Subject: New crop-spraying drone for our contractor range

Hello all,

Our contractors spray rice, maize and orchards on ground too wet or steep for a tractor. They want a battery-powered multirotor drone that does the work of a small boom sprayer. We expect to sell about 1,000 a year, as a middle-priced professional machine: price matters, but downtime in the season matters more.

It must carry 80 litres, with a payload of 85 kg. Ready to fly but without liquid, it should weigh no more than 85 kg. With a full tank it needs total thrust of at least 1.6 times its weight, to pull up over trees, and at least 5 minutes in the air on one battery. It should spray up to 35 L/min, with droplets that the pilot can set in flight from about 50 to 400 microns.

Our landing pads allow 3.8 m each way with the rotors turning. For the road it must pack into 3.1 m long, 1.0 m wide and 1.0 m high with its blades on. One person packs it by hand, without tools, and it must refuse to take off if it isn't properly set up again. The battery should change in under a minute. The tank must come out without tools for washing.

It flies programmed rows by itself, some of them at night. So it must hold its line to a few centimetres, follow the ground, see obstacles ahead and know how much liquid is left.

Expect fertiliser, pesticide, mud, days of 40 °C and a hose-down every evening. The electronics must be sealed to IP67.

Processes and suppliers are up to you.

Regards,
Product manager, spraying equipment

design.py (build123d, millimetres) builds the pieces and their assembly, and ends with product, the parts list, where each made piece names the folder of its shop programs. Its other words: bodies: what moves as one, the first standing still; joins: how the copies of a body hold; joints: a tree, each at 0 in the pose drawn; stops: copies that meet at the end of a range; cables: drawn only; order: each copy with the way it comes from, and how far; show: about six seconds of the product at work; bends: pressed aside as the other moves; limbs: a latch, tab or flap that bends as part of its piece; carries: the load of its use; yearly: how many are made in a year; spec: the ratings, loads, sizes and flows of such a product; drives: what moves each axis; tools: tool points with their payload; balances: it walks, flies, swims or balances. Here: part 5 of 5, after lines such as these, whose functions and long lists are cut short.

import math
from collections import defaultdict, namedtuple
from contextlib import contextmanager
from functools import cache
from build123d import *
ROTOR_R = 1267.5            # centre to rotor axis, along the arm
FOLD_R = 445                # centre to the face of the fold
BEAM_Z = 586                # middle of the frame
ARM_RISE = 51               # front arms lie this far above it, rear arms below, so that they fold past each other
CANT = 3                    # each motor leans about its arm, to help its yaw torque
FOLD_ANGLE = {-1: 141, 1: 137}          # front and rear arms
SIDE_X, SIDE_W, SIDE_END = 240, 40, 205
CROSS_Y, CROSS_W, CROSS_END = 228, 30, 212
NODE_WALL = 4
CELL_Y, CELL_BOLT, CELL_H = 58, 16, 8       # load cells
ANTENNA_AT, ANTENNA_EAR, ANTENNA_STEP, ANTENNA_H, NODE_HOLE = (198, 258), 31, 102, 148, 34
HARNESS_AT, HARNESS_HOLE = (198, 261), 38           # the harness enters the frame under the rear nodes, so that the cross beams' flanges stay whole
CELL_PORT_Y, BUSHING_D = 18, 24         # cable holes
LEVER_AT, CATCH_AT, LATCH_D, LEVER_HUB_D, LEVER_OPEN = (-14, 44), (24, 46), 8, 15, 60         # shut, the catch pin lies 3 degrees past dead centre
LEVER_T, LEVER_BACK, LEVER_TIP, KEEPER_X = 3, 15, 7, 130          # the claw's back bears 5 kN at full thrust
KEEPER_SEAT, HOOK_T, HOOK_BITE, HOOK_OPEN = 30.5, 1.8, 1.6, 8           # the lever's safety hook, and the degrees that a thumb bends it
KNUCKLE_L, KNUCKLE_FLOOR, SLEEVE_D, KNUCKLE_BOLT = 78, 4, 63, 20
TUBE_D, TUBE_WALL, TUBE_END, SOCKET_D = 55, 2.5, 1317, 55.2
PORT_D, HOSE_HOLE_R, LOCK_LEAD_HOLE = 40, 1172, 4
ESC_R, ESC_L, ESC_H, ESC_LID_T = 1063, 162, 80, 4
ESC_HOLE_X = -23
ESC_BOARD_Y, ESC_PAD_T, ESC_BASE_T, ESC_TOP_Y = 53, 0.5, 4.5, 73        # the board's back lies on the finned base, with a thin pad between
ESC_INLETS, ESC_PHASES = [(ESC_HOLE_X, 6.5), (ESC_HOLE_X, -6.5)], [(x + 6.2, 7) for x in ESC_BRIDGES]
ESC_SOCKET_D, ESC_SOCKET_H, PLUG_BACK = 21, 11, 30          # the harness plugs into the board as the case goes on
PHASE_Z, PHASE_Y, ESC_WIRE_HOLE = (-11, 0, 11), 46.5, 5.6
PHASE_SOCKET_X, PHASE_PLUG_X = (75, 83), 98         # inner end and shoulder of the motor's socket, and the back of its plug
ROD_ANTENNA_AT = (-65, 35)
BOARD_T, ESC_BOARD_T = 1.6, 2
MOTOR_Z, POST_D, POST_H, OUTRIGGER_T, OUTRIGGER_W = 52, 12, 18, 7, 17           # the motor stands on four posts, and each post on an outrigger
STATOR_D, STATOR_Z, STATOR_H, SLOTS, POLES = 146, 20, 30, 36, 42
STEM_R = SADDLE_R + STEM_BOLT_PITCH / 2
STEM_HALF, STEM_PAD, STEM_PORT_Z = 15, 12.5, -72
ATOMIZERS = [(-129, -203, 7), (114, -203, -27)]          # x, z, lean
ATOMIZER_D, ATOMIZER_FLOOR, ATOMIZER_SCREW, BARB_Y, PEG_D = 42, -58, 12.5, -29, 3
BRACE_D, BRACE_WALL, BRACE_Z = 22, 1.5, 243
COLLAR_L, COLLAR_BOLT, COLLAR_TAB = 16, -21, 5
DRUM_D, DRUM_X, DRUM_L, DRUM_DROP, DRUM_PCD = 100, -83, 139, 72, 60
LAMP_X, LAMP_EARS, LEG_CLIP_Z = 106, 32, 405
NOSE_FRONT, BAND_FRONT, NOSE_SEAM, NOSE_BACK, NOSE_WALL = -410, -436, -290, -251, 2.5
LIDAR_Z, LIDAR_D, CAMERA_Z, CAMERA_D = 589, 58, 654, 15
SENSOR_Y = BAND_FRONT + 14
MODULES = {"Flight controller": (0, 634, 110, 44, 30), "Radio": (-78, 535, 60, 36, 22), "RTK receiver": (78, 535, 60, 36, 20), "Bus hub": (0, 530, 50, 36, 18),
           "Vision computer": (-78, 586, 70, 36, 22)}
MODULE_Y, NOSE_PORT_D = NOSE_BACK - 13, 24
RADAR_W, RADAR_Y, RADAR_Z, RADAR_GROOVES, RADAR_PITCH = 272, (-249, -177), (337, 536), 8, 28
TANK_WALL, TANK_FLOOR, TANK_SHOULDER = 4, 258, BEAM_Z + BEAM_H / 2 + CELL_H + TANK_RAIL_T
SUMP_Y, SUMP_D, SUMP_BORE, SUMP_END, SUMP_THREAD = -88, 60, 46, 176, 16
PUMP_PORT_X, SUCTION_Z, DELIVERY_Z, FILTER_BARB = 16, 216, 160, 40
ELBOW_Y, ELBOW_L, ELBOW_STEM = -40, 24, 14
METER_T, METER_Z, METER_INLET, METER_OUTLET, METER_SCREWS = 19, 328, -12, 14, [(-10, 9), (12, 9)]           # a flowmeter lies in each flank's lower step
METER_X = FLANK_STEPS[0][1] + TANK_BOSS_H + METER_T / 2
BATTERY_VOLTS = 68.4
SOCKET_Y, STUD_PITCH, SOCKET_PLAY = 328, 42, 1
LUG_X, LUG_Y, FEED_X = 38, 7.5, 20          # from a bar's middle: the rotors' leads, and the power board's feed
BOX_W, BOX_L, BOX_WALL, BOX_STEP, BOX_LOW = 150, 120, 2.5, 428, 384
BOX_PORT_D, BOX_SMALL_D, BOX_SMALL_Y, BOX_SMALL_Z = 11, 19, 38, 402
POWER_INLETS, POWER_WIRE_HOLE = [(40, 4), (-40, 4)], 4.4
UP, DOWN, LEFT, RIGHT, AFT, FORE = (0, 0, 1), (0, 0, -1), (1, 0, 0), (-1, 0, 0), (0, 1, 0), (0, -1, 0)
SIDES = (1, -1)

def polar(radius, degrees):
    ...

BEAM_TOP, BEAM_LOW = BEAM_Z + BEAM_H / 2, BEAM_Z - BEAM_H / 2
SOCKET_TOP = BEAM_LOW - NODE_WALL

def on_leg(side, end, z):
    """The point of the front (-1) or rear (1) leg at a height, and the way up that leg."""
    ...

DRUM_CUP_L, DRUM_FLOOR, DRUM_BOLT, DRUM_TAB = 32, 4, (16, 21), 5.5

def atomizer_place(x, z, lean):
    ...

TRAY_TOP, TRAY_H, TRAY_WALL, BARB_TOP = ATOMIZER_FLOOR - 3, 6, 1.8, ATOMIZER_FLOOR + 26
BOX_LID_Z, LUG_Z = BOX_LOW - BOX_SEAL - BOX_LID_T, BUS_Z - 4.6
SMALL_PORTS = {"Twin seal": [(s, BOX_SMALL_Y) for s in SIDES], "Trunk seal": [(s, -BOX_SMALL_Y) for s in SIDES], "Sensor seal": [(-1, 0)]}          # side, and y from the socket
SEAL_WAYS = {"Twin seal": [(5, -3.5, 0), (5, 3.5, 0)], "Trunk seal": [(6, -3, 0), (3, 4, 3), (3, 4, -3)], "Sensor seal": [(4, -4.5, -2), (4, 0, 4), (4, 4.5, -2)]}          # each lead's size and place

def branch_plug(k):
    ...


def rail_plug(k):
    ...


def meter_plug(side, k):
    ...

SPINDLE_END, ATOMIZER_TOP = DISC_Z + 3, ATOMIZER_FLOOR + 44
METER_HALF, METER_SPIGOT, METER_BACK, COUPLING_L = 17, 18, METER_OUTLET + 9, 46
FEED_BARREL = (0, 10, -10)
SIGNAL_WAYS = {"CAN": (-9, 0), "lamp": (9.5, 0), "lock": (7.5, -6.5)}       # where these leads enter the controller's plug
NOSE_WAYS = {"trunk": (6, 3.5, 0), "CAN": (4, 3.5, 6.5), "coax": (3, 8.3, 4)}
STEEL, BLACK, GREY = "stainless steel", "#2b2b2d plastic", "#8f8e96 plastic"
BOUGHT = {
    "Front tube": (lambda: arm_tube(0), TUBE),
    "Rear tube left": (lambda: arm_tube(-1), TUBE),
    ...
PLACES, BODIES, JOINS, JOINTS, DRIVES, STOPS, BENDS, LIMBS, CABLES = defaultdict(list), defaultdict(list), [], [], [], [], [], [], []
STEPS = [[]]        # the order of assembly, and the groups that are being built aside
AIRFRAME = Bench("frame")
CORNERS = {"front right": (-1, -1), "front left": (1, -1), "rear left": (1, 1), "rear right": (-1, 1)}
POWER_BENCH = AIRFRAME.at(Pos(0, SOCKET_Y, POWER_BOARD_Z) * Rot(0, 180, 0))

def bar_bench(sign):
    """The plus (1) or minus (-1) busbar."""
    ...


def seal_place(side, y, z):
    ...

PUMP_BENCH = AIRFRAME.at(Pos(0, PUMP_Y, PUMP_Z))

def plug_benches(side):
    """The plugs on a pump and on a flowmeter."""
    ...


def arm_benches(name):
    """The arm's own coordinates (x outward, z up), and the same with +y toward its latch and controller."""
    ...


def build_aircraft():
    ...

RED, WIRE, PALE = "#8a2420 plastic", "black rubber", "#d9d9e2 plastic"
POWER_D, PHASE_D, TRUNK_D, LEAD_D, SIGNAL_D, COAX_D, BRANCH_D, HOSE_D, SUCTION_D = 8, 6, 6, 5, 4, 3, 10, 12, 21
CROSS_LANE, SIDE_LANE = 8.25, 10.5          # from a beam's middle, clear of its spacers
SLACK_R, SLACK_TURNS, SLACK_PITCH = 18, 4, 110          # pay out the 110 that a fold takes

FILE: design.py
HARNESS_WAYS = {"hose": (-2.7, -10.2), "trunk": (-11.5, 5), "atomizers": (-12.5, -2), "load cells": (-4, 3),
                **{lead: polar(12.5, angle) for lead, angle in (((1, 1), -15), ((1, -1), 25), ((-1, 1), 65), ((-1, -1), 105))}}          # a rotor's lead by its arm's end and its pole


def in_arm(name, r, v, rise, body=None):
    """A point in an arm or its node: r from the aircraft's middle, v toward the latch, rise away from the frame's middle."""
    return arm_benches(name)[1].at(body=body), (r, v, -CORNERS[name][0] * rise)


def through_fold(name, v, rise):
    """Through the fold's lined ports, then in springy turns inside the tube, which draw the slack back. A braided sleeve bundles the leads here; it is left out"""
    turns = [in_arm(name, FOLD_R + 70 + SLACK_PITCH * k / 6, *polar(SLACK_R, math.degrees(math.atan2(rise, v)) + 60 * k)) for k in range(6 * SLACK_TURNS + 1)]
    return [in_arm(name, FOLD_R - 55, v, rise - 15, "frame"), in_arm(name, FOLD_R - 14, v, rise, "frame"), in_arm(name, FOLD_R + KNUCKLE_BOLT, v, rise), *turns,
            in_arm(name, FOLD_R + 100 + SLACK_PITCH * SLACK_TURNS, v, rise)]


def into_node(name, v, rise):
    """Round the corner bolt."""
    return [in_arm(name, FOLD_R - 104, v, rise, "frame")]


def along_side_beam(side, lane, z):
    """From the rear node to the front one."""
    return [(side * (SIDE_X + lane * SIDE_LANE), y, z) for y in (SIDE_END - 10, 100, -100, 10 - SIDE_END)]


def out_of_nose(side, kind, up, socket):
    """From a socket in the nose, back through its seal and the cross beam to a front node."""
    (x, y, k), (_, across, high) = socket, NOSE_WAYS[kind]
    lane, exit_x, z = -1 if kind == "coax" else 1, side * across, BEAM_Z + up * high
    return [socket, (x, y - 14, k), ((x + exit_x) / 2, -332, (k + z) / 2), (exit_x, -300, z), (exit_x, NOSE_BACK - 8, z), (exit_x, -CROSS_Y - CROSS_W / 2, z),
            *((side * u, lane * CROSS_LANE - CROSS_Y, z) for u in (32, 110, CROSS_END - 6))]


def socket_of(module_name, shift):
    x, z, _, _, depth = MODULES[module_name]
    return x + shift, MODULE_Y - depth - 5, z


def out_of_box(side, plug, seal, way):
    """From a plug under the power board, out by one way of a seal."""
    x, y, z = POWER_BENCH.point((*plug, 12))
    port = AIRFRAME.at(seal_place(side, SOCKET_Y + dict(SMALL_PORTS[seal])[side], BOX_SMALL_Z))
    inner, outer = (port.point((*SEAL_WAYS[seal][way][1:], k)) for k in (-8, 8))
    return [(x, y, z), ((x + inner[0]) / 2, (y + inner[1]) / 2, BOX_SMALL_Z - 6), tuple(inner), tuple(outer)]


def through_floor(side, lead):
    """In by the hole under a rear node."""
    u, v = HARNESS_WAYS[lead]
    return [(side * (HARNESS_AT[0] + u), HARNESS_AT[1] + v, z) for z in (SOCKET_TOP - 12, BEAM_LOW + 2)]


def up_to_node(side, lead):
    """Up beside the cradle."""
    u, v = HARNESS_WAYS[lead]
    return [(side * (122 + u), 290 + v, 445), (side * (138 + u), 272 + v, 492), (side * (184 + u), 263 + v, 516), *through_floor(side, lead)]


def wire_arm(name):
    side, end = CORNERS[name]
    b, (arm, turned_arm) = AIRFRAME, arm_benches(name)
    esc, mount = turned_arm.at(Pos(ESC_R, 0, 0)), arm.at(Pos(ROTOR_R, 0, 0) * Rot(-CANT * side * end, 0, 0))

    def into_plug(x, z, toward=-1):
        return [(esc, (ESC_HOLE_X + x + toward * back, y, z)) for back, y in ((26, -2), (4, 14), (0, 24), (0, PLUG_BACK))]
    for sign, colour, (_, inlet) in zip(SIDES, (RED, WIRE), ESC_INLETS):
        y, level, (u, v) = SOCKET_Y + sign * STUD_PITCH / 2 + end * LUG_Y, BEAM_Z + 17 - 5 * sign * side, HARNESS_WAYS[end, sign]
        way = [*((side * x, y, LUG_Z) for x in (LUG_X + 22, BOX_W / 2 + 8)), (side * 116, (y + 320) / 2 - 10, LUG_Z + 12 + 4 * sign), (side * (138 + u), 276 + v, 488), (side * (184 + u), 264 + v, 514), *through_floor(side, (end, sign))]
        if end > 0:
            way += [in_arm(name, FOLD_R - 92, 26 + 2 * sign, 4 * sign - 42, "frame")]
        else:
            way += [(side * 216, 266, level - 12), (side * 240, 256, level), (side * 253, 238, level), *along_side_beam(side, 1, level), *into_node(name, -15, level - BEAM_Z - ARM_RISE),
                    in_arm(name, FOLD_R - 78, -2, level - BEAM_Z - ARM_RISE + 1, "frame")]
        b.cable(POWER_D, colour, *way, *through_fold(name, 12, -side * math.copysign(6, inlet)), *into_plug(0, inlet))
    for (x, z), way in zip(ESC_PHASES, PHASE_Z):
        esc.cable(PHASE_D, WIRE, (x, ESC_BOARD_Y - ESC_BOARD_T - PHASE_D / 2, z), (x + 7, 45, (z + way) / 2), (max(x + 12, 52), 45.5, way), (PHASE_SOCKET_X[0], PHASE_Y, way))
        u, v = polar(63, 157 + 0.8 * way * side * end)
        esc.cable(PHASE_D, WIRE, *((k, PHASE_Y, way) for k in (PHASE_PLUG_X, PHASE_PLUG_X + 6)), (mount, (u - 20, side * end * (v + 46) / 2, 18 + way * side * end)),
                  (mount, (u, side * end * v, MOTOR_Z - 6)), (mount, (u, side * end * v, MOTOR_Z + STATOR_Z - 4)))
    ways = {lead: (x, -y) for lead, (x, y) in SIGNAL_WAYS.items()}
    front = out_of_nose(side, "CAN", -end, socket_of("Bus hub", side * (7 + 3 * end)))
    way = [*front, *into_node(name, 17, -45)] if end < 0 else [*front, *along_side_beam(side, -1, BEAM_Z - 20)[::-1], *into_node(name, -14, -31), in_arm(name, FOLD_R - 80, -11, -26, "frame")]
    b.cable(SIGNAL_D, WIRE, *way, *through_fold(name, -3, 14), *into_plug(*ways["CAN"]))
    esc.cable(COAX_D, WIRE, *into_plug(*ways["lamp"], 1)[::-1], (arm, (TUBE_END - 30, 0, 6)), (arm, (TUBE_END, 0, 10)), (mount, (60, 0, 21)))
    turned_arm.cable(COAX_D, WIRE, *((FOLD_R + KEEPER_X + x, y, 0) for x, y in ((0, KEEPER_SEAT), (0, 20), (8, 5), (40, 0), (380, 0))), *into_plug(*ways["lock"]))


def plumb_side(name):
    """Pump, flowmeter and the two atomizers of one rear arm, with their leads and the arm's antenna."""
    side = CORNERS[name][0]
    b, arm = AIRFRAME, arm_benches(name)[0]
    stem, spigots = arm.at(Pos(STEM_R, 0, 0)), METER_Z - METER_HALF
    pump_plug, meter_lead = ([(plug, (x, 0, 13)) for x in (34, 20)] for plug in plug_benches(side))

    def here(*points):
        return [(side * x, y, z) for x, y, z in points]
    b.cable(SUCTION_D, PALE, *here((PUMP_PORT_X + ELBOW_L, ELBOW_Y, DELIVERY_Z), (PUMP_PORT_X + ELBOW_L + 12, ELBOW_Y - 1, DELIVERY_Z - 1), (92, -54, 158), (130, -70, 178), (155, -58, 220), (171, -26, 258),
                                   (METER_X, METER_INLET, spigots - METER_SPIGOT)))
    crotch, hole = (4, -23, -165), HOSE_HOLE_R - STEM_R
    flank = [(METER_X, METER_OUTLET, spigots - COUPLING_L), (METER_X + 2, METER_OUTLET + 4, 246), (196, 48, 226), (208, 84, 254), (212, 90, 320), (212, 90, 410), (211, 116, 472), (205, 180, 504), (198, 232, 516)]
    b.cable(HOSE_D, PALE, *here(*flank), *through_floor(side, "hose"), *into_node(name, 22, -42), *through_fold(name, -5, 0),
            (stem, (hole - 60, -8 * side, 10)), (stem, (hole - 14, -4, 4)), (stem, (hole, -3.5, -18)), (stem, (hole - 2, -4, -36)), (stem, (hole - 24, -14, -62)), (stem, (20, -21, -88)), (stem, (7, -22, -120)), (stem, crotch))
    for a, bends in zip(ATOMIZERS, ([(-16, -24, -188), (-52, -28, -205), (-100, -33, -208)], [(24, -24, -188), (58, -28, -208), (100, -34, -210)])):
        stem.cable(BRANCH_D, PALE, crotch, *bends, *((stem.at(atomizer_place(*a)), (0, BARB_Y, BARB_TOP + z)) for z in (8, 0)))
    inner, outer = (stem.at(atomizer_place(*a)) for a in ATOMIZERS)
    b.cable(LEAD_D, WIRE, *out_of_box(side, branch_plug(1 if side > 0 else 4), "Twin seal", 0), (side * 104, 350, 412), *up_to_node(side, "atomizers"), *into_node(name, 28, -36), *through_fold(name, -4, -12),
            (stem, (hole - 16, 5, -4)), (stem, (hole - 1, 6, -19)), (stem, (hole - 2, 6, -34)), (stem, (hole - 24, 2, -56)), (stem, (24, 0, STEM_PORT_Z + 4)), (stem, (14, 0, STEM_PORT_Z - 1)), (stem, (10, 0, STEM_PORT_Z - 18)), (stem, (11, 0, -118)),
            (stem, (30, 2, -146)), (stem, (76, 3, -168)), (outer, (-8, 3, 4)), (outer, (0, 3, ATOMIZER_TOP)))
    stem.cable(SIGNAL_D, WIRE, (outer, (0, -3, ATOMIZER_TOP)), (outer, (-8, -3, 4)), (76, -3, -168), (36, -3, -158), (0, -2, -158), (-40, 0, -158), (-86, 0, -168), (inner, (12, 0, 5)), (inner, (0, 0, ATOMIZER_TOP)))
    b.cable(COAX_D, WIRE, *out_of_nose(side, "coax", -1, socket_of("Radio", 8 * side)), *along_side_beam(side, -1, BEAM_Z - 13)[::-1], *into_node(name, -18, -38),
            in_arm(name, FOLD_R - 80, -6, -29, "frame"), *through_fold(name, 6, 14),
            *(in_arm(name, ESC_R + ROD_ANTENNA_AT[0] - back, v, rise) for back, v, rise in ((6, 13, 14), (0, 19, 19), (0, 27, 30))))
    b.cable(LEAD_D, WIRE, *out_of_box(side, branch_plug(0 if side > 0 else 5), "Twin seal", 1), *here((100, 360, 385), (92, 270, 290), (100, 205, 243), (122, 140, 234), (120, 102, 233)), *pump_plug)
    b.cable(COAX_D, WIRE, *out_of_box(side, meter_plug(-side, 0), "Trunk seal", 1 if side < 0 else 2), *here((104, 280, 392), (108, 236, 290), (122, 196, 250), (160, 110, 247), (172, 56, 250), (METER_X, 38, 274)), *meter_lead)

def wire_avionics():
    b, lane = AIRFRAME, (SIDE_X - SIDE_W / 2, BEAM_LOW - 9)
    for side, plug, module_name in ((1, branch_plug(2), "Flight controller"), (-1, rail_plug(1), "Bus hub")):
        nose = out_of_nose(side, "trunk", 0, socket_of(module_name, 8 * side if side > 0 else 0))
        b.cable(TRUNK_D, WIRE, *out_of_box(side, plug, "Trunk seal", 0), *up_to_node(side, "trunk"), (side * 200, 260, BEAM_Z), (side * 222, 242, BEAM_Z + 8), *along_side_beam(side, -1, BEAM_Z + 14), *nose[::-1])
        x, y = side * ANTENNA_AT[0], -ANTENNA_AT[1]
        b.cable(COAX_D, WIRE, *out_of_nose(side, "coax", 1, socket_of("RTK receiver", 8 * side)), (side * 222, -248, BEAM_Z + 10), (x, y, BEAM_TOP), (x, y, BEAM_TOP + NODE_WALL + ANTENNA_STEP - 22))
        cell, inboard = CELL_Y - CELL_BOLT - 8, SIDE_X - SIDE_LANE        # the rear load cell, and from it the front one
        to_cell = [(inboard, SIDE_END - 10, -9), (inboard, 100, -9), (inboard, 42, -14), (SIDE_X - 2, CELL_PORT_Y + 4, -14), (SIDE_X, CELL_PORT_Y, -5), (SIDE_X, CELL_PORT_Y, 3), (SIDE_X, CELL_PORT_Y + 8, 9), (SIDE_X, cell, 5)]
        b.cable(COAX_D, WIRE, *out_of_box(side, meter_plug(-side, 1), "Trunk seal", 2 if side < 0 else 1), *up_to_node(side, "load cells"), (side * 204, 256, BEAM_Z + 8), (side * 220, 240, BEAM_Z + 18), *((side * u, v, BEAM_TOP + z) for u, v, z in to_cell))
        b.cable(COAX_D, WIRE, *((side * (SIDE_X + 10), s * cell, BEAM_TOP + 4) for s in SIDES))
    links = [("Bus hub", -6, socket_of("Flight controller", -4)), ("Bus hub", -2, socket_of("Vision computer", 12)), ("Flight controller", -11, socket_of("Vision computer", 6)),
             ("Vision computer", 0, (0, SENSOR_Y + 50, LIDAR_Z - 10)), ("Vision computer", -6, (0, SENSOR_Y + 20, CAMERA_Z)), ("Vision computer", -12, socket_of("Radio", 4)),
             ("Flight controller", -18, socket_of("Radio", 0)), ("Flight controller", 18, socket_of("RTK receiver", 0))]
    for module_name, shift, (x, y, z) in links:
        start = socket_of(module_name, shift)
        b.cable(COAX_D, WIRE, start, (start[0], start[1] - 14, start[2]), ((start[0] + x) / 2, -340, (start[2] + z) / 2 + 8), (x, y + math.copysign(16, -340 - y), z), (x, y, z))

    def forward(plug, shift):
        return [*out_of_box(-1, plug, "Sensor seal", 1 + shift // 4), (-108, 314 + shift, 408), (-128, 268 + shift, 462), (-176, 226 + shift, 520), *((-lane[0] - shift, y, lane[1]) for y in (190, 0, -150))]
    b.cable(SIGNAL_D, WIRE, *forward(rail_plug(2), -4), (-185, -176, 530), (-150, -174, 505), (-110, RADAR_Y[1] + SIGNAL_D / 2, 490))
    brace_y = on_leg(1, -1, BRACE_Z)[0].Y
    for plug, shift, end in ((rail_plug(3), 0, [(DRUM_X - 26, brace_y + 12, BRACE_Z - 40), (DRUM_X + DRUM_FLOOR, brace_y, BRACE_Z - DRUM_DROP)]),
                             (branch_plug(3), 4, [(0, brace_y + 22, BRACE_Z), (LAMP_X - 20, brace_y + 18, BRACE_Z - 36), (LAMP_X, brace_y - COLLAR_TAB - 1, BRACE_Z - 54)])):
        hugging = [(480, 9, 16), (445, 15, 10), (LEG_CLIP_Z + 10, 18.6, 0), (LEG_CLIP_Z - 10, 18.6, 0), (365, 15, 10), (335, 7, 17), (295, 4, 21)]        # height, and place beside the leg
        leg = [tuple(on_leg(-1, -1, z)[0] + Vector(u, v + shift - 2, 0)) for z, u, v in hugging]
        b.cable(SIGNAL_D, WIRE, *forward(plug, shift), (-236, -188 + shift, 525), *leg, (-268, brace_y + 20 + shift, BRACE_Z + 8), (-220, brace_y + 20 + shift, BRACE_Z), (-147, brace_y + 31 + shift, BRACE_Z), *end)
    for sign, colour, (x, y) in zip(SIDES, (RED, WIRE), POWER_INLETS):
        barrel, over = bar_bench(sign).at(Pos(FEED_X, 0, 0) * Rot(0, 0, 180)), -LEAD_D / 2 - 1.5
        loop = [(POWER_BENCH, (sign * u, sign * v, over)) for u, v in ((6, 30), (-22, 30), (-30, 18), (-12, 12), (20, 8))]          # slack, to swing the board out from under the bars
        b.cable(LEAD_D, colour, (barrel, FEED_BARREL), *loop, (POWER_BENCH, (x, y, -LEAD_D / 2)))


def lay_cables():
    for name, (_, end) in CORNERS.items():
        wire_arm(name)
        if end > 0:
            plumb_side(name)
    wire_avionics()


# ======== The product ========

CAST, ALLOY, ALLOY_STEEL, NYLON = "aluminium A380", "aluminium 6061-T6", "alloy steel 42CrMo4", "PA6-GF30"
COAT, DARK, ANODISED, WHITE = "#303032 paint", "#303032 plastic", "#343436 anodised aluminium", "#e4e4e2 plastic"
MADE = {
    **dict.fromkeys(["Side beam", "Cross beam", "Tank rail", "Front brace", "Rear brace", "Landing frame left", "Landing frame right", "Skid runner"], (ALLOY, COAT)),
    **dict.fromkeys(["Node tray left", "Node tray right", "Node lid left", "Node lid right", "Knuckle", "Leg socket", "Controller case", "Motor base", "Bell", "Atomizer housing", "Motor mount"], (CAST, COAT)),
    **dict.fromkeys(["Saddle", "Controller lid"], (ALLOY, ANODISED)),
    **dict.fromkeys(["Yoke", "Teeter block"], (ALLOY, "#58585a anodised aluminium")),
    **dict.fromkeys(["Inner spacer", "Outer spacer"], (ALLOY, "aluminium")),
    **dict.fromkeys(["Upper clip", "Lower clip"], ("TPU", DARK)),
    **dict.fromkeys(["Front tee a", "Front tee b", "Rear tee a", "Rear tee b", "Drum cup", "Collar", "Bracket half a", "Bracket half b", "Liquid guide"], (NYLON, DARK)),
    **dict.fromkeys(["Blade spar cw", "Blade spar ccw", "Blade cw", "Blade ccw"], (NYLON, DARK)),
    **dict.fromkeys(["Mount cover cw", "Mount cover ccw", "Nose shell"], ("PC-ABS", GREY)),
    **dict.fromkeys(["Radar hanger", "Battery cradle", "Pump carrier", "Guard stem", "Guard loop", "Power box lid"], ("aluminium 5052-H32", COAT)),
    **dict.fromkeys(["Controller board", "Power board"], ("FR4", "green")),
    "Nose base": (CAST, "#8f8e96 paint"), "Hinge pin": (ALLOY_STEEL, "nickel"), "Thrust washer": ("stainless steel 303", STEEL), "Stop shim": ("stainless steel 304", STEEL),
    "Lever": (ALLOY_STEEL, "#b4b4b8 paint"), "Clamp plate": ("aluminium 7075-T6", "#58585a anodised aluminium"), "Rotor can": ("mild steel S235", "#555557 paint"),
    "Motor shaft": (ALLOY_STEEL, "blackened steel"), "Radome": ("ASA", DARK), "Radar cover": ("ASA", "#858582 plastic"), "Disc": ("acetal (POM)", DARK),
    "Tank": ("HDPE", WHITE), "Pump cover": ("PP", "#55555a plastic"), "Power box": ("PC-ABS V0", DARK), "Busbar": ("copper", "tin"), "Battery guide": ("acetal (POM)", DARK), "Lever keeper": ("PA6", DARK),
    **dict.fromkeys(["Controller gasket", "Socket gasket", "Power box gasket"], ("foam", "black rubber")),
}


def folder(piece):
    return piece.lower().replace(" ", "_")


def copies(piece):
    shape = globals()[f"make_{folder(piece)}"]() if piece in MADE else BOUGHT[piece][0]()
    return [place * shape for place in PLACES[piece]]


def show():
    """It is folded one side after the other, the front arm first, since the rear arm's motor can't pass it."""
    def rotor(name, parked):
        side, end = CORNERS[name]
        return {f"{name} rotor": -side * (720 * end + 90 * parked)}
    flying = {d["joint"]: 360 if "pump" in d["joint"] else -1440 for d in DRIVES if "rotor" not in d["joint"]}
    moves = [{"move": flying | {joint: turn for name in CORNERS for joint, turn in rotor(name, False).items()}, "seconds": 2.4, "steady": True}]
    for front, rear in (("front left", "rear left"), ("front right", "rear right")):
        moves += [{"move": rotor(front, True) | {f"{name} hook": HOOK_OPEN for name in (front, rear)}, "seconds": 0.3},
                  {"move": {f"{name} lever": LEVER_OPEN for name in (front, rear)}, "seconds": 0.3},
                  {"move": {f"{front} fold": FOLD_ANGLE[-1], f"{front} hook": 0, f"{rear} hook": 0}, "seconds": 0.6},
                  {"move": rotor(rear, True), "seconds": 0.2}, {"move": {f"{rear} fold": FOLD_ANGLE[1]}, "seconds": 0.6}]
    return moves


build_aircraft()

if __name__ == "__main__":
    assembly = Compound(children=[
        *copies("Side beam"),  # Side beam
        *copies("Cross beam"),  # Cross beam
        *copies("Tank rail"),  # Tank rail
        *copies("Front brace"),  # Front brace
        *copies("Rear brace"),  # Rear brace
        *copies("Landing frame left"),  # Landing frame left
        *copies("Landing frame right"),  # Landing frame right
        *copies("Skid runner"),  # Skid runner
        *copies("Node tray left"),  # Node tray left
        *copies("Node tray right"),  # Node tray right
        *copies("Node lid left"),  # Node lid left
        *copies("Node lid right"),  # Node lid right
        *copies("Knuckle"),  # Knuckle
        *copies("Leg socket"),  # Leg socket
        *copies("Controller case"),  # Controller case
        *copies("Motor base"),  # Motor base
        *copies("Bell"),  # Bell
        *copies("Atomizer housing"),  # Atomizer housing
        *copies("Motor mount"),  # Motor mount
        *copies("Saddle"),  # Saddle
        *copies("Controller lid"),  # Controller lid
        *copies("Yoke"),  # Yoke
        *copies("Teeter block"),  # Teeter block
        *copies("Inner spacer"),  # Inner spacer
        *copies("Outer spacer"),  # Outer spacer
        *copies("Upper clip"),  # Upper clip
        *copies("Lower clip"),  # Lower clip
        *copies("Front tee a"),  # Front tee a
        *copies("Front tee b"),  # Front tee b
        *copies("Rear tee a"),  # Rear tee a
        *copies("Rear tee b"),  # Rear tee b
        *copies("Drum cup"),  # Drum cup
        *copies("Collar"),  # Collar
        *copies("Bracket half a"),  # Bracket half a
        *copies("Bracket half b"),  # Bracket half b
        *copies("Liquid guide"),  # Liquid guide
        *copies("Blade spar cw"),  # Blade spar cw
        *copies("Blade spar ccw"),  # Blade spar ccw
        *copies("Blade cw"),  # Blade cw
        *copies("Blade ccw"),  # Blade ccw
        *copies("Mount cover cw"),  # Mount cover cw
        *copies("Mount cover ccw"),  # Mount cover ccw
        *copies("Nose shell"),  # Nose shell
        *copies("Nose base"),  # Nose base
        *copies("Radar hanger"),  # Radar hanger
        *copies("Battery cradle"),  # Battery cradle
        *copies("Pump carrier"),  # Pump carrier
        *copies("Guard stem"),  # Guard stem
        *copies("Guard loop"),  # Guard loop
        *copies("Power box lid"),  # Power box lid
        *copies("Controller board"),  # Controller board
        *copies("Power board"),  # Power board
        *copies("Hinge pin"),  # Hinge pin
        *copies("Thrust washer"),  # Thrust washer
        *copies("Stop shim"),  # Stop shim
        *copies("Lever"),  # Lever
        *copies("Clamp plate"),  # Clamp plate
        *copies("Rotor can"),  # Rotor can
        *copies("Motor shaft"),  # Motor shaft
        *copies("Radome"),  # Radome
        *copies("Radar cover"),  # Radar cover
        *copies("Disc"),  # Disc
        *copies("Tank"),  # Tank
        *copies("Pump cover"),  # Pump cover
        *copies("Power box"),  # Power box
        *copies("Busbar"),  # Busbar
        *copies("Battery guide"),  # Battery guide
        *copies("Lever keeper"),  # Lever keeper
        *copies("Controller gasket"),  # Controller gasket
        *copies("Socket gasket"),  # Socket gasket
        *copies("Power box gasket"),  # Power box gasket
        *copies("Front tube"),  # Front tube
        *copies("Rear tube left"),  # Rear tube left
        *copies("Rear tube right"),  # Rear tube right
        *copies("Stator"),  # Stator
        *copies("Magnet ring"),  # Magnet ring
        *copies("Bearing outer ring"),  # Bearing outer ring
        *copies("Bearing inner ring"),  # Bearing inner ring
        *copies("Bearing circlip"),  # Bearing circlip
        *copies("Hinge bush"),  # Hinge bush
        *copies("Teeter bush"),  # Teeter bush
        *copies("Blade sleeve"),  # Blade sleeve
        *copies("Blade bolt"),  # Blade bolt
        *copies("Blade shim"),  # Blade shim
        *copies("Friction washer"),  # Friction washer
        *copies("Buffer"),  # Buffer
        *copies("Hub dowel"),  # Hub dowel
        *copies("Node dowel"),  # Node dowel
        *copies("Hinge shim"),  # Hinge shim
        *copies("Clip sleeve"),  # Clip sleeve
        *copies("Lock sensor"),  # Lock sensor
        *copies("Port liner"),  # Port liner
        *copies("Port guard"),  # Port guard
        *copies("Lever pin"),  # Lever pin
        *copies("Teeter pin"),  # Teeter pin
        *copies("Catch pin"),  # Catch pin
        *copies("Wave washer"),  # Wave washer
        *copies("Hinge clip"),  # Hinge clip
        *copies("Teeter clip"),  # Teeter clip
        *copies("Lever clip"),  # Lever clip
        *copies("Corner spacer"),  # Corner spacer
        *copies("Crush sleeve"),  # Crush sleeve
        *copies("Plunger boss"),  # Plunger boss
        *copies("Motor post"),  # Motor post
        *copies("Hanger spacer"),  # Hanger spacer
        *copies("Small insert"),  # Small insert
        *copies("Clinch nut M6"),  # Clinch nut M6
        *copies("Clinch nut M5"),  # Clinch nut M5
        *copies("Thermal pad"),  # Thermal pad
        *copies("Arm lamp"),  # Arm lamp
        *copies("Rod antenna"),  # Rod antenna
        *copies("RTK antenna"),  # RTK antenna
        *copies("Atomizer motor"),  # Atomizer motor
        *copies("Atomizer spindle"),  # Atomizer spindle
        *copies("Pump left"),  # Pump left
        *copies("Pump right"),  # Pump right
        *copies("Suction hose"),  # Suction hose
        *copies("Hose elbow"),  # Hose elbow
        *copies("Pump rotor"),  # Pump rotor
        *copies("Flowmeter"),  # Flowmeter
        *copies("Hose coupling"),  # Hose coupling
        *copies("Lead plug"),  # Lead plug
        *copies("Filler neck"),  # Filler neck
        *copies("Tank outlet"),  # Tank outlet
        *copies("Tank cap"),  # Tank cap
        *copies("Filter bowl"),  # Filter bowl
        *copies("Tank boss"),  # Tank boss
        *copies("Outlet gasket"),  # Outlet gasket
        *copies("Strainer"),  # Strainer
        *copies("Cap gasket"),  # Cap gasket
        *copies("Breather"),  # Breather
        *copies("Load cell"),  # Load cell
        *copies("Tank lock"),  # Tank lock
        *copies("Battery lock"),  # Battery lock
        *copies("Battery"),  # Battery
        *copies("Battery socket"),  # Battery socket
        *copies("Cable lug"),  # Cable lug
        *copies("Feed lug"),  # Feed lug
        *copies("Fused lug"),  # Fused lug
        *copies("Grommet"),  # Grommet
        *copies("Twin seal"),  # Twin seal
        *copies("Trunk seal"),  # Trunk seal
        *copies("Sensor seal"),  # Sensor seal
        *copies("Nose seal"),  # Nose seal
        *copies("Seam strip"),  # Seam strip
        *copies("LiDAR gasket"),  # LiDAR gasket
        *copies("Camera gasket"),  # Camera gasket
        *copies("Bushing"),  # Bushing
        *copies("Controller plug"),  # Controller plug
        *copies("Controller socket"),  # Controller socket
        *copies("Phase socket"),  # Phase socket
        *copies("Phase plug"),  # Phase plug
        *copies("Node grommet"),  # Node grommet
        *copies("Harness grommet"),  # Harness grommet
        *copies("Lead bush"),  # Lead bush
        *copies("Flight controller"),  # Flight controller
        *copies("Radio"),  # Radio
        *copies("RTK receiver"),  # RTK receiver
        *copies("Bus hub"),  # Bus hub
        *copies("Vision computer"),  # Vision computer
        *copies("LiDAR"),  # LiDAR
        *copies("Camera"),  # Camera
        *copies("Front radar"),  # Front radar
        *copies("Scanning radar"),  # Scanning radar
        *copies("Floodlight"),  # Floodlight
        *copies("Floodlight lens"),  # Floodlight lens
        *copies("Leg clip"),  # Leg clip
        *copies("Skid cap"),  # Skid cap
        *copies("Button screw M3x16"),  # Button screw M3x16
        *copies("Button screw M3x8"),  # Button screw M3x8
        *copies("Button screw M3x8 with thread lock"),  # Button screw M3x8 with thread lock
        *copies("Button screw M4x10"),  # Button screw M4x10
        *copies("Button screw M4x12"),  # Button screw M4x12
        *copies("Button screw M4x14"),  # Button screw M4x14
        *copies("Button screw M4x25"),  # Button screw M4x25
        *copies("Button screw M5x10"),  # Button screw M5x10
        *copies("Button screw M5x12"),  # Button screw M5x12
        *copies("Button screw M5x14"),  # Button screw M5x14
        *copies("Button screw M5x16"),  # Button screw M5x16
        *copies("Button screw M6x12"),  # Button screw M6x12
        *copies("Button screw M6x35"),  # Button screw M6x35
        *copies("Button screw M6x40"),  # Button screw M6x40
        *copies("Button screw M8x20"),  # Button screw M8x20
        *copies("Cap screw M4x10"),  # Cap screw M4x10
        *copies("Cap screw M4x16"),  # Cap screw M4x16
        *copies("Cap screw M4x20"),  # Cap screw M4x20
        *copies("Cap screw M4x25"),  # Cap screw M4x25
        *copies("Cap screw M4x8"),  # Cap screw M4x8
        *copies("Cap screw M5x10"),  # Cap screw M5x10
        *copies("Cap screw M5x12"),  # Cap screw M5x12
        *copies("Cap screw M5x30"),  # Cap screw M5x30
        *copies("Cap screw M5x35"),  # Cap screw M5x35
        *copies("Cap screw M5x45"),  # Cap screw M5x45
        *copies("Cap screw M6x20"),  # Cap screw M6x20
        *copies("Cap screw M6x70"),  # Cap screw M6x70
        *copies("Cap screw M6x80"),  # Cap screw M6x80
        *copies("Cap screw M6x90"),  # Cap screw M6x90
        *copies("Countersunk screw M4x10"),  # Countersunk screw M4x10
        *copies("Countersunk screw M5x12"),  # Countersunk screw M5x12
        *copies("Nut M4"),  # Nut M4
        *copies("Nut M5"),  # Nut M5
        *copies("Nut M6"),  # Nut M6
        *copies("Nut M8"),  # Nut M8
        *copies("Tapping screw 2.9x9.5"),  # Tapping screw 2.9x9.5
        *copies("Tapping screw 3.5x13"),  # Tapping screw 3.5x13
    ])

product = {
    "name": "Agricultural spraying quadcopter, 80 L",
    "yearly": 1000,
    "pieces": {**{name: {"folder": folder(name), "material": material, "finish": finish} for name, (material, finish) in MADE.items()},
               **{name: listing for name, (_, listing) in BOUGHT.items()}},
    "bodies": dict(BODIES),
    "joins": JOINS,
    "joints": sorted(JOINTS, key=lambda j: [k in j["name"] for k in ("blade", "teeter", "rotor", "disc")]),
    "stops": STOPS,
    "bends": BENDS,
    "limbs": LIMBS,
    "drives": DRIVES,
    "tools": [{"on": "Tank-1", "at": [0, 20, 560], "payload_kg": 85}],
    "balances": True,
    # 68.4 V from the battery, whose own switch is the stop. Socket and busbars carry 305 A in loaded hover and are rated 500 A without end.
    #   The flight controller holds the four rotors' sum to that, and lets it rise to 800 A for 3 seconds in a pull-up, which warms a bar by 2 K; a single rotor may take its peak at any time.
    #   Each rotor motor: its speed controller, 72 A from the battery in hover; in the phases 98 A in hover, 107 A at the motor's rated torque, 120 A rated and 200 A for seconds; on two 16 mm2 leads and CAN from the hub in one keyed plug; three phase wires in another. No brakes or encoders.
    #   Power board, behind a 30 A fuse link, each branch fused: each pump 3 A, each pair of atomizers 4.4 A (chained), floodlight 1.2 A, all with their drivers built in; flight controller 0.55 A by the left trunk.
    # 12 V, four rails of 1 A from the power board: flowmeters and load cells; LiDAR and camera (by the right trunk, passed through hub and vision computer); front radar; scanning radar.
    #   The right trunk brings CAN from the hub to the power board, and the board passes it into the lead of each pump, atomizer pair, lamp and sensor.
    # 12 V, four outputs of the flight controller, each with its own current limit: CAN hub 0.1 A; vision computer 0.7 A; radio 0.5 A; RTK receiver 0.2 A. The last two have two coaxial antenna leads each.
    #   Ethernet joins LiDAR, camera and radio to the vision computer, which sends the flight controller only what it has found.
    # 12 V, twice 1 A in each speed controller: one for its gate drivers and processor; one, fused, for the arm's lamp and lock sensor. The aircraft doesn't arm unless all four sensors report a shut lever.
    "cables": CABLES,
    "order": STEPS[0],
    "show": show(),
    "carries": [{"on": ["Tank-1"], "newtons": 850}],
    "spec": {"grams": 75000, "volts": BATTERY_VOLTS,
             "loads": [{"on": f"Yoke-{k}", "newtons": 735, "way": list(UP)} for k in (1, 3)],          # a rotor's peak thrust
             "flows": [{"of": "water", "bar": 0.1, "in": [0, SUMP_Y, TANK_FLOOR + 40], "out": [PUMP_PORT_X, SUMP_Y + FILTER_BARB - 3, SUCTION_Z], "bore": 12}]},
}
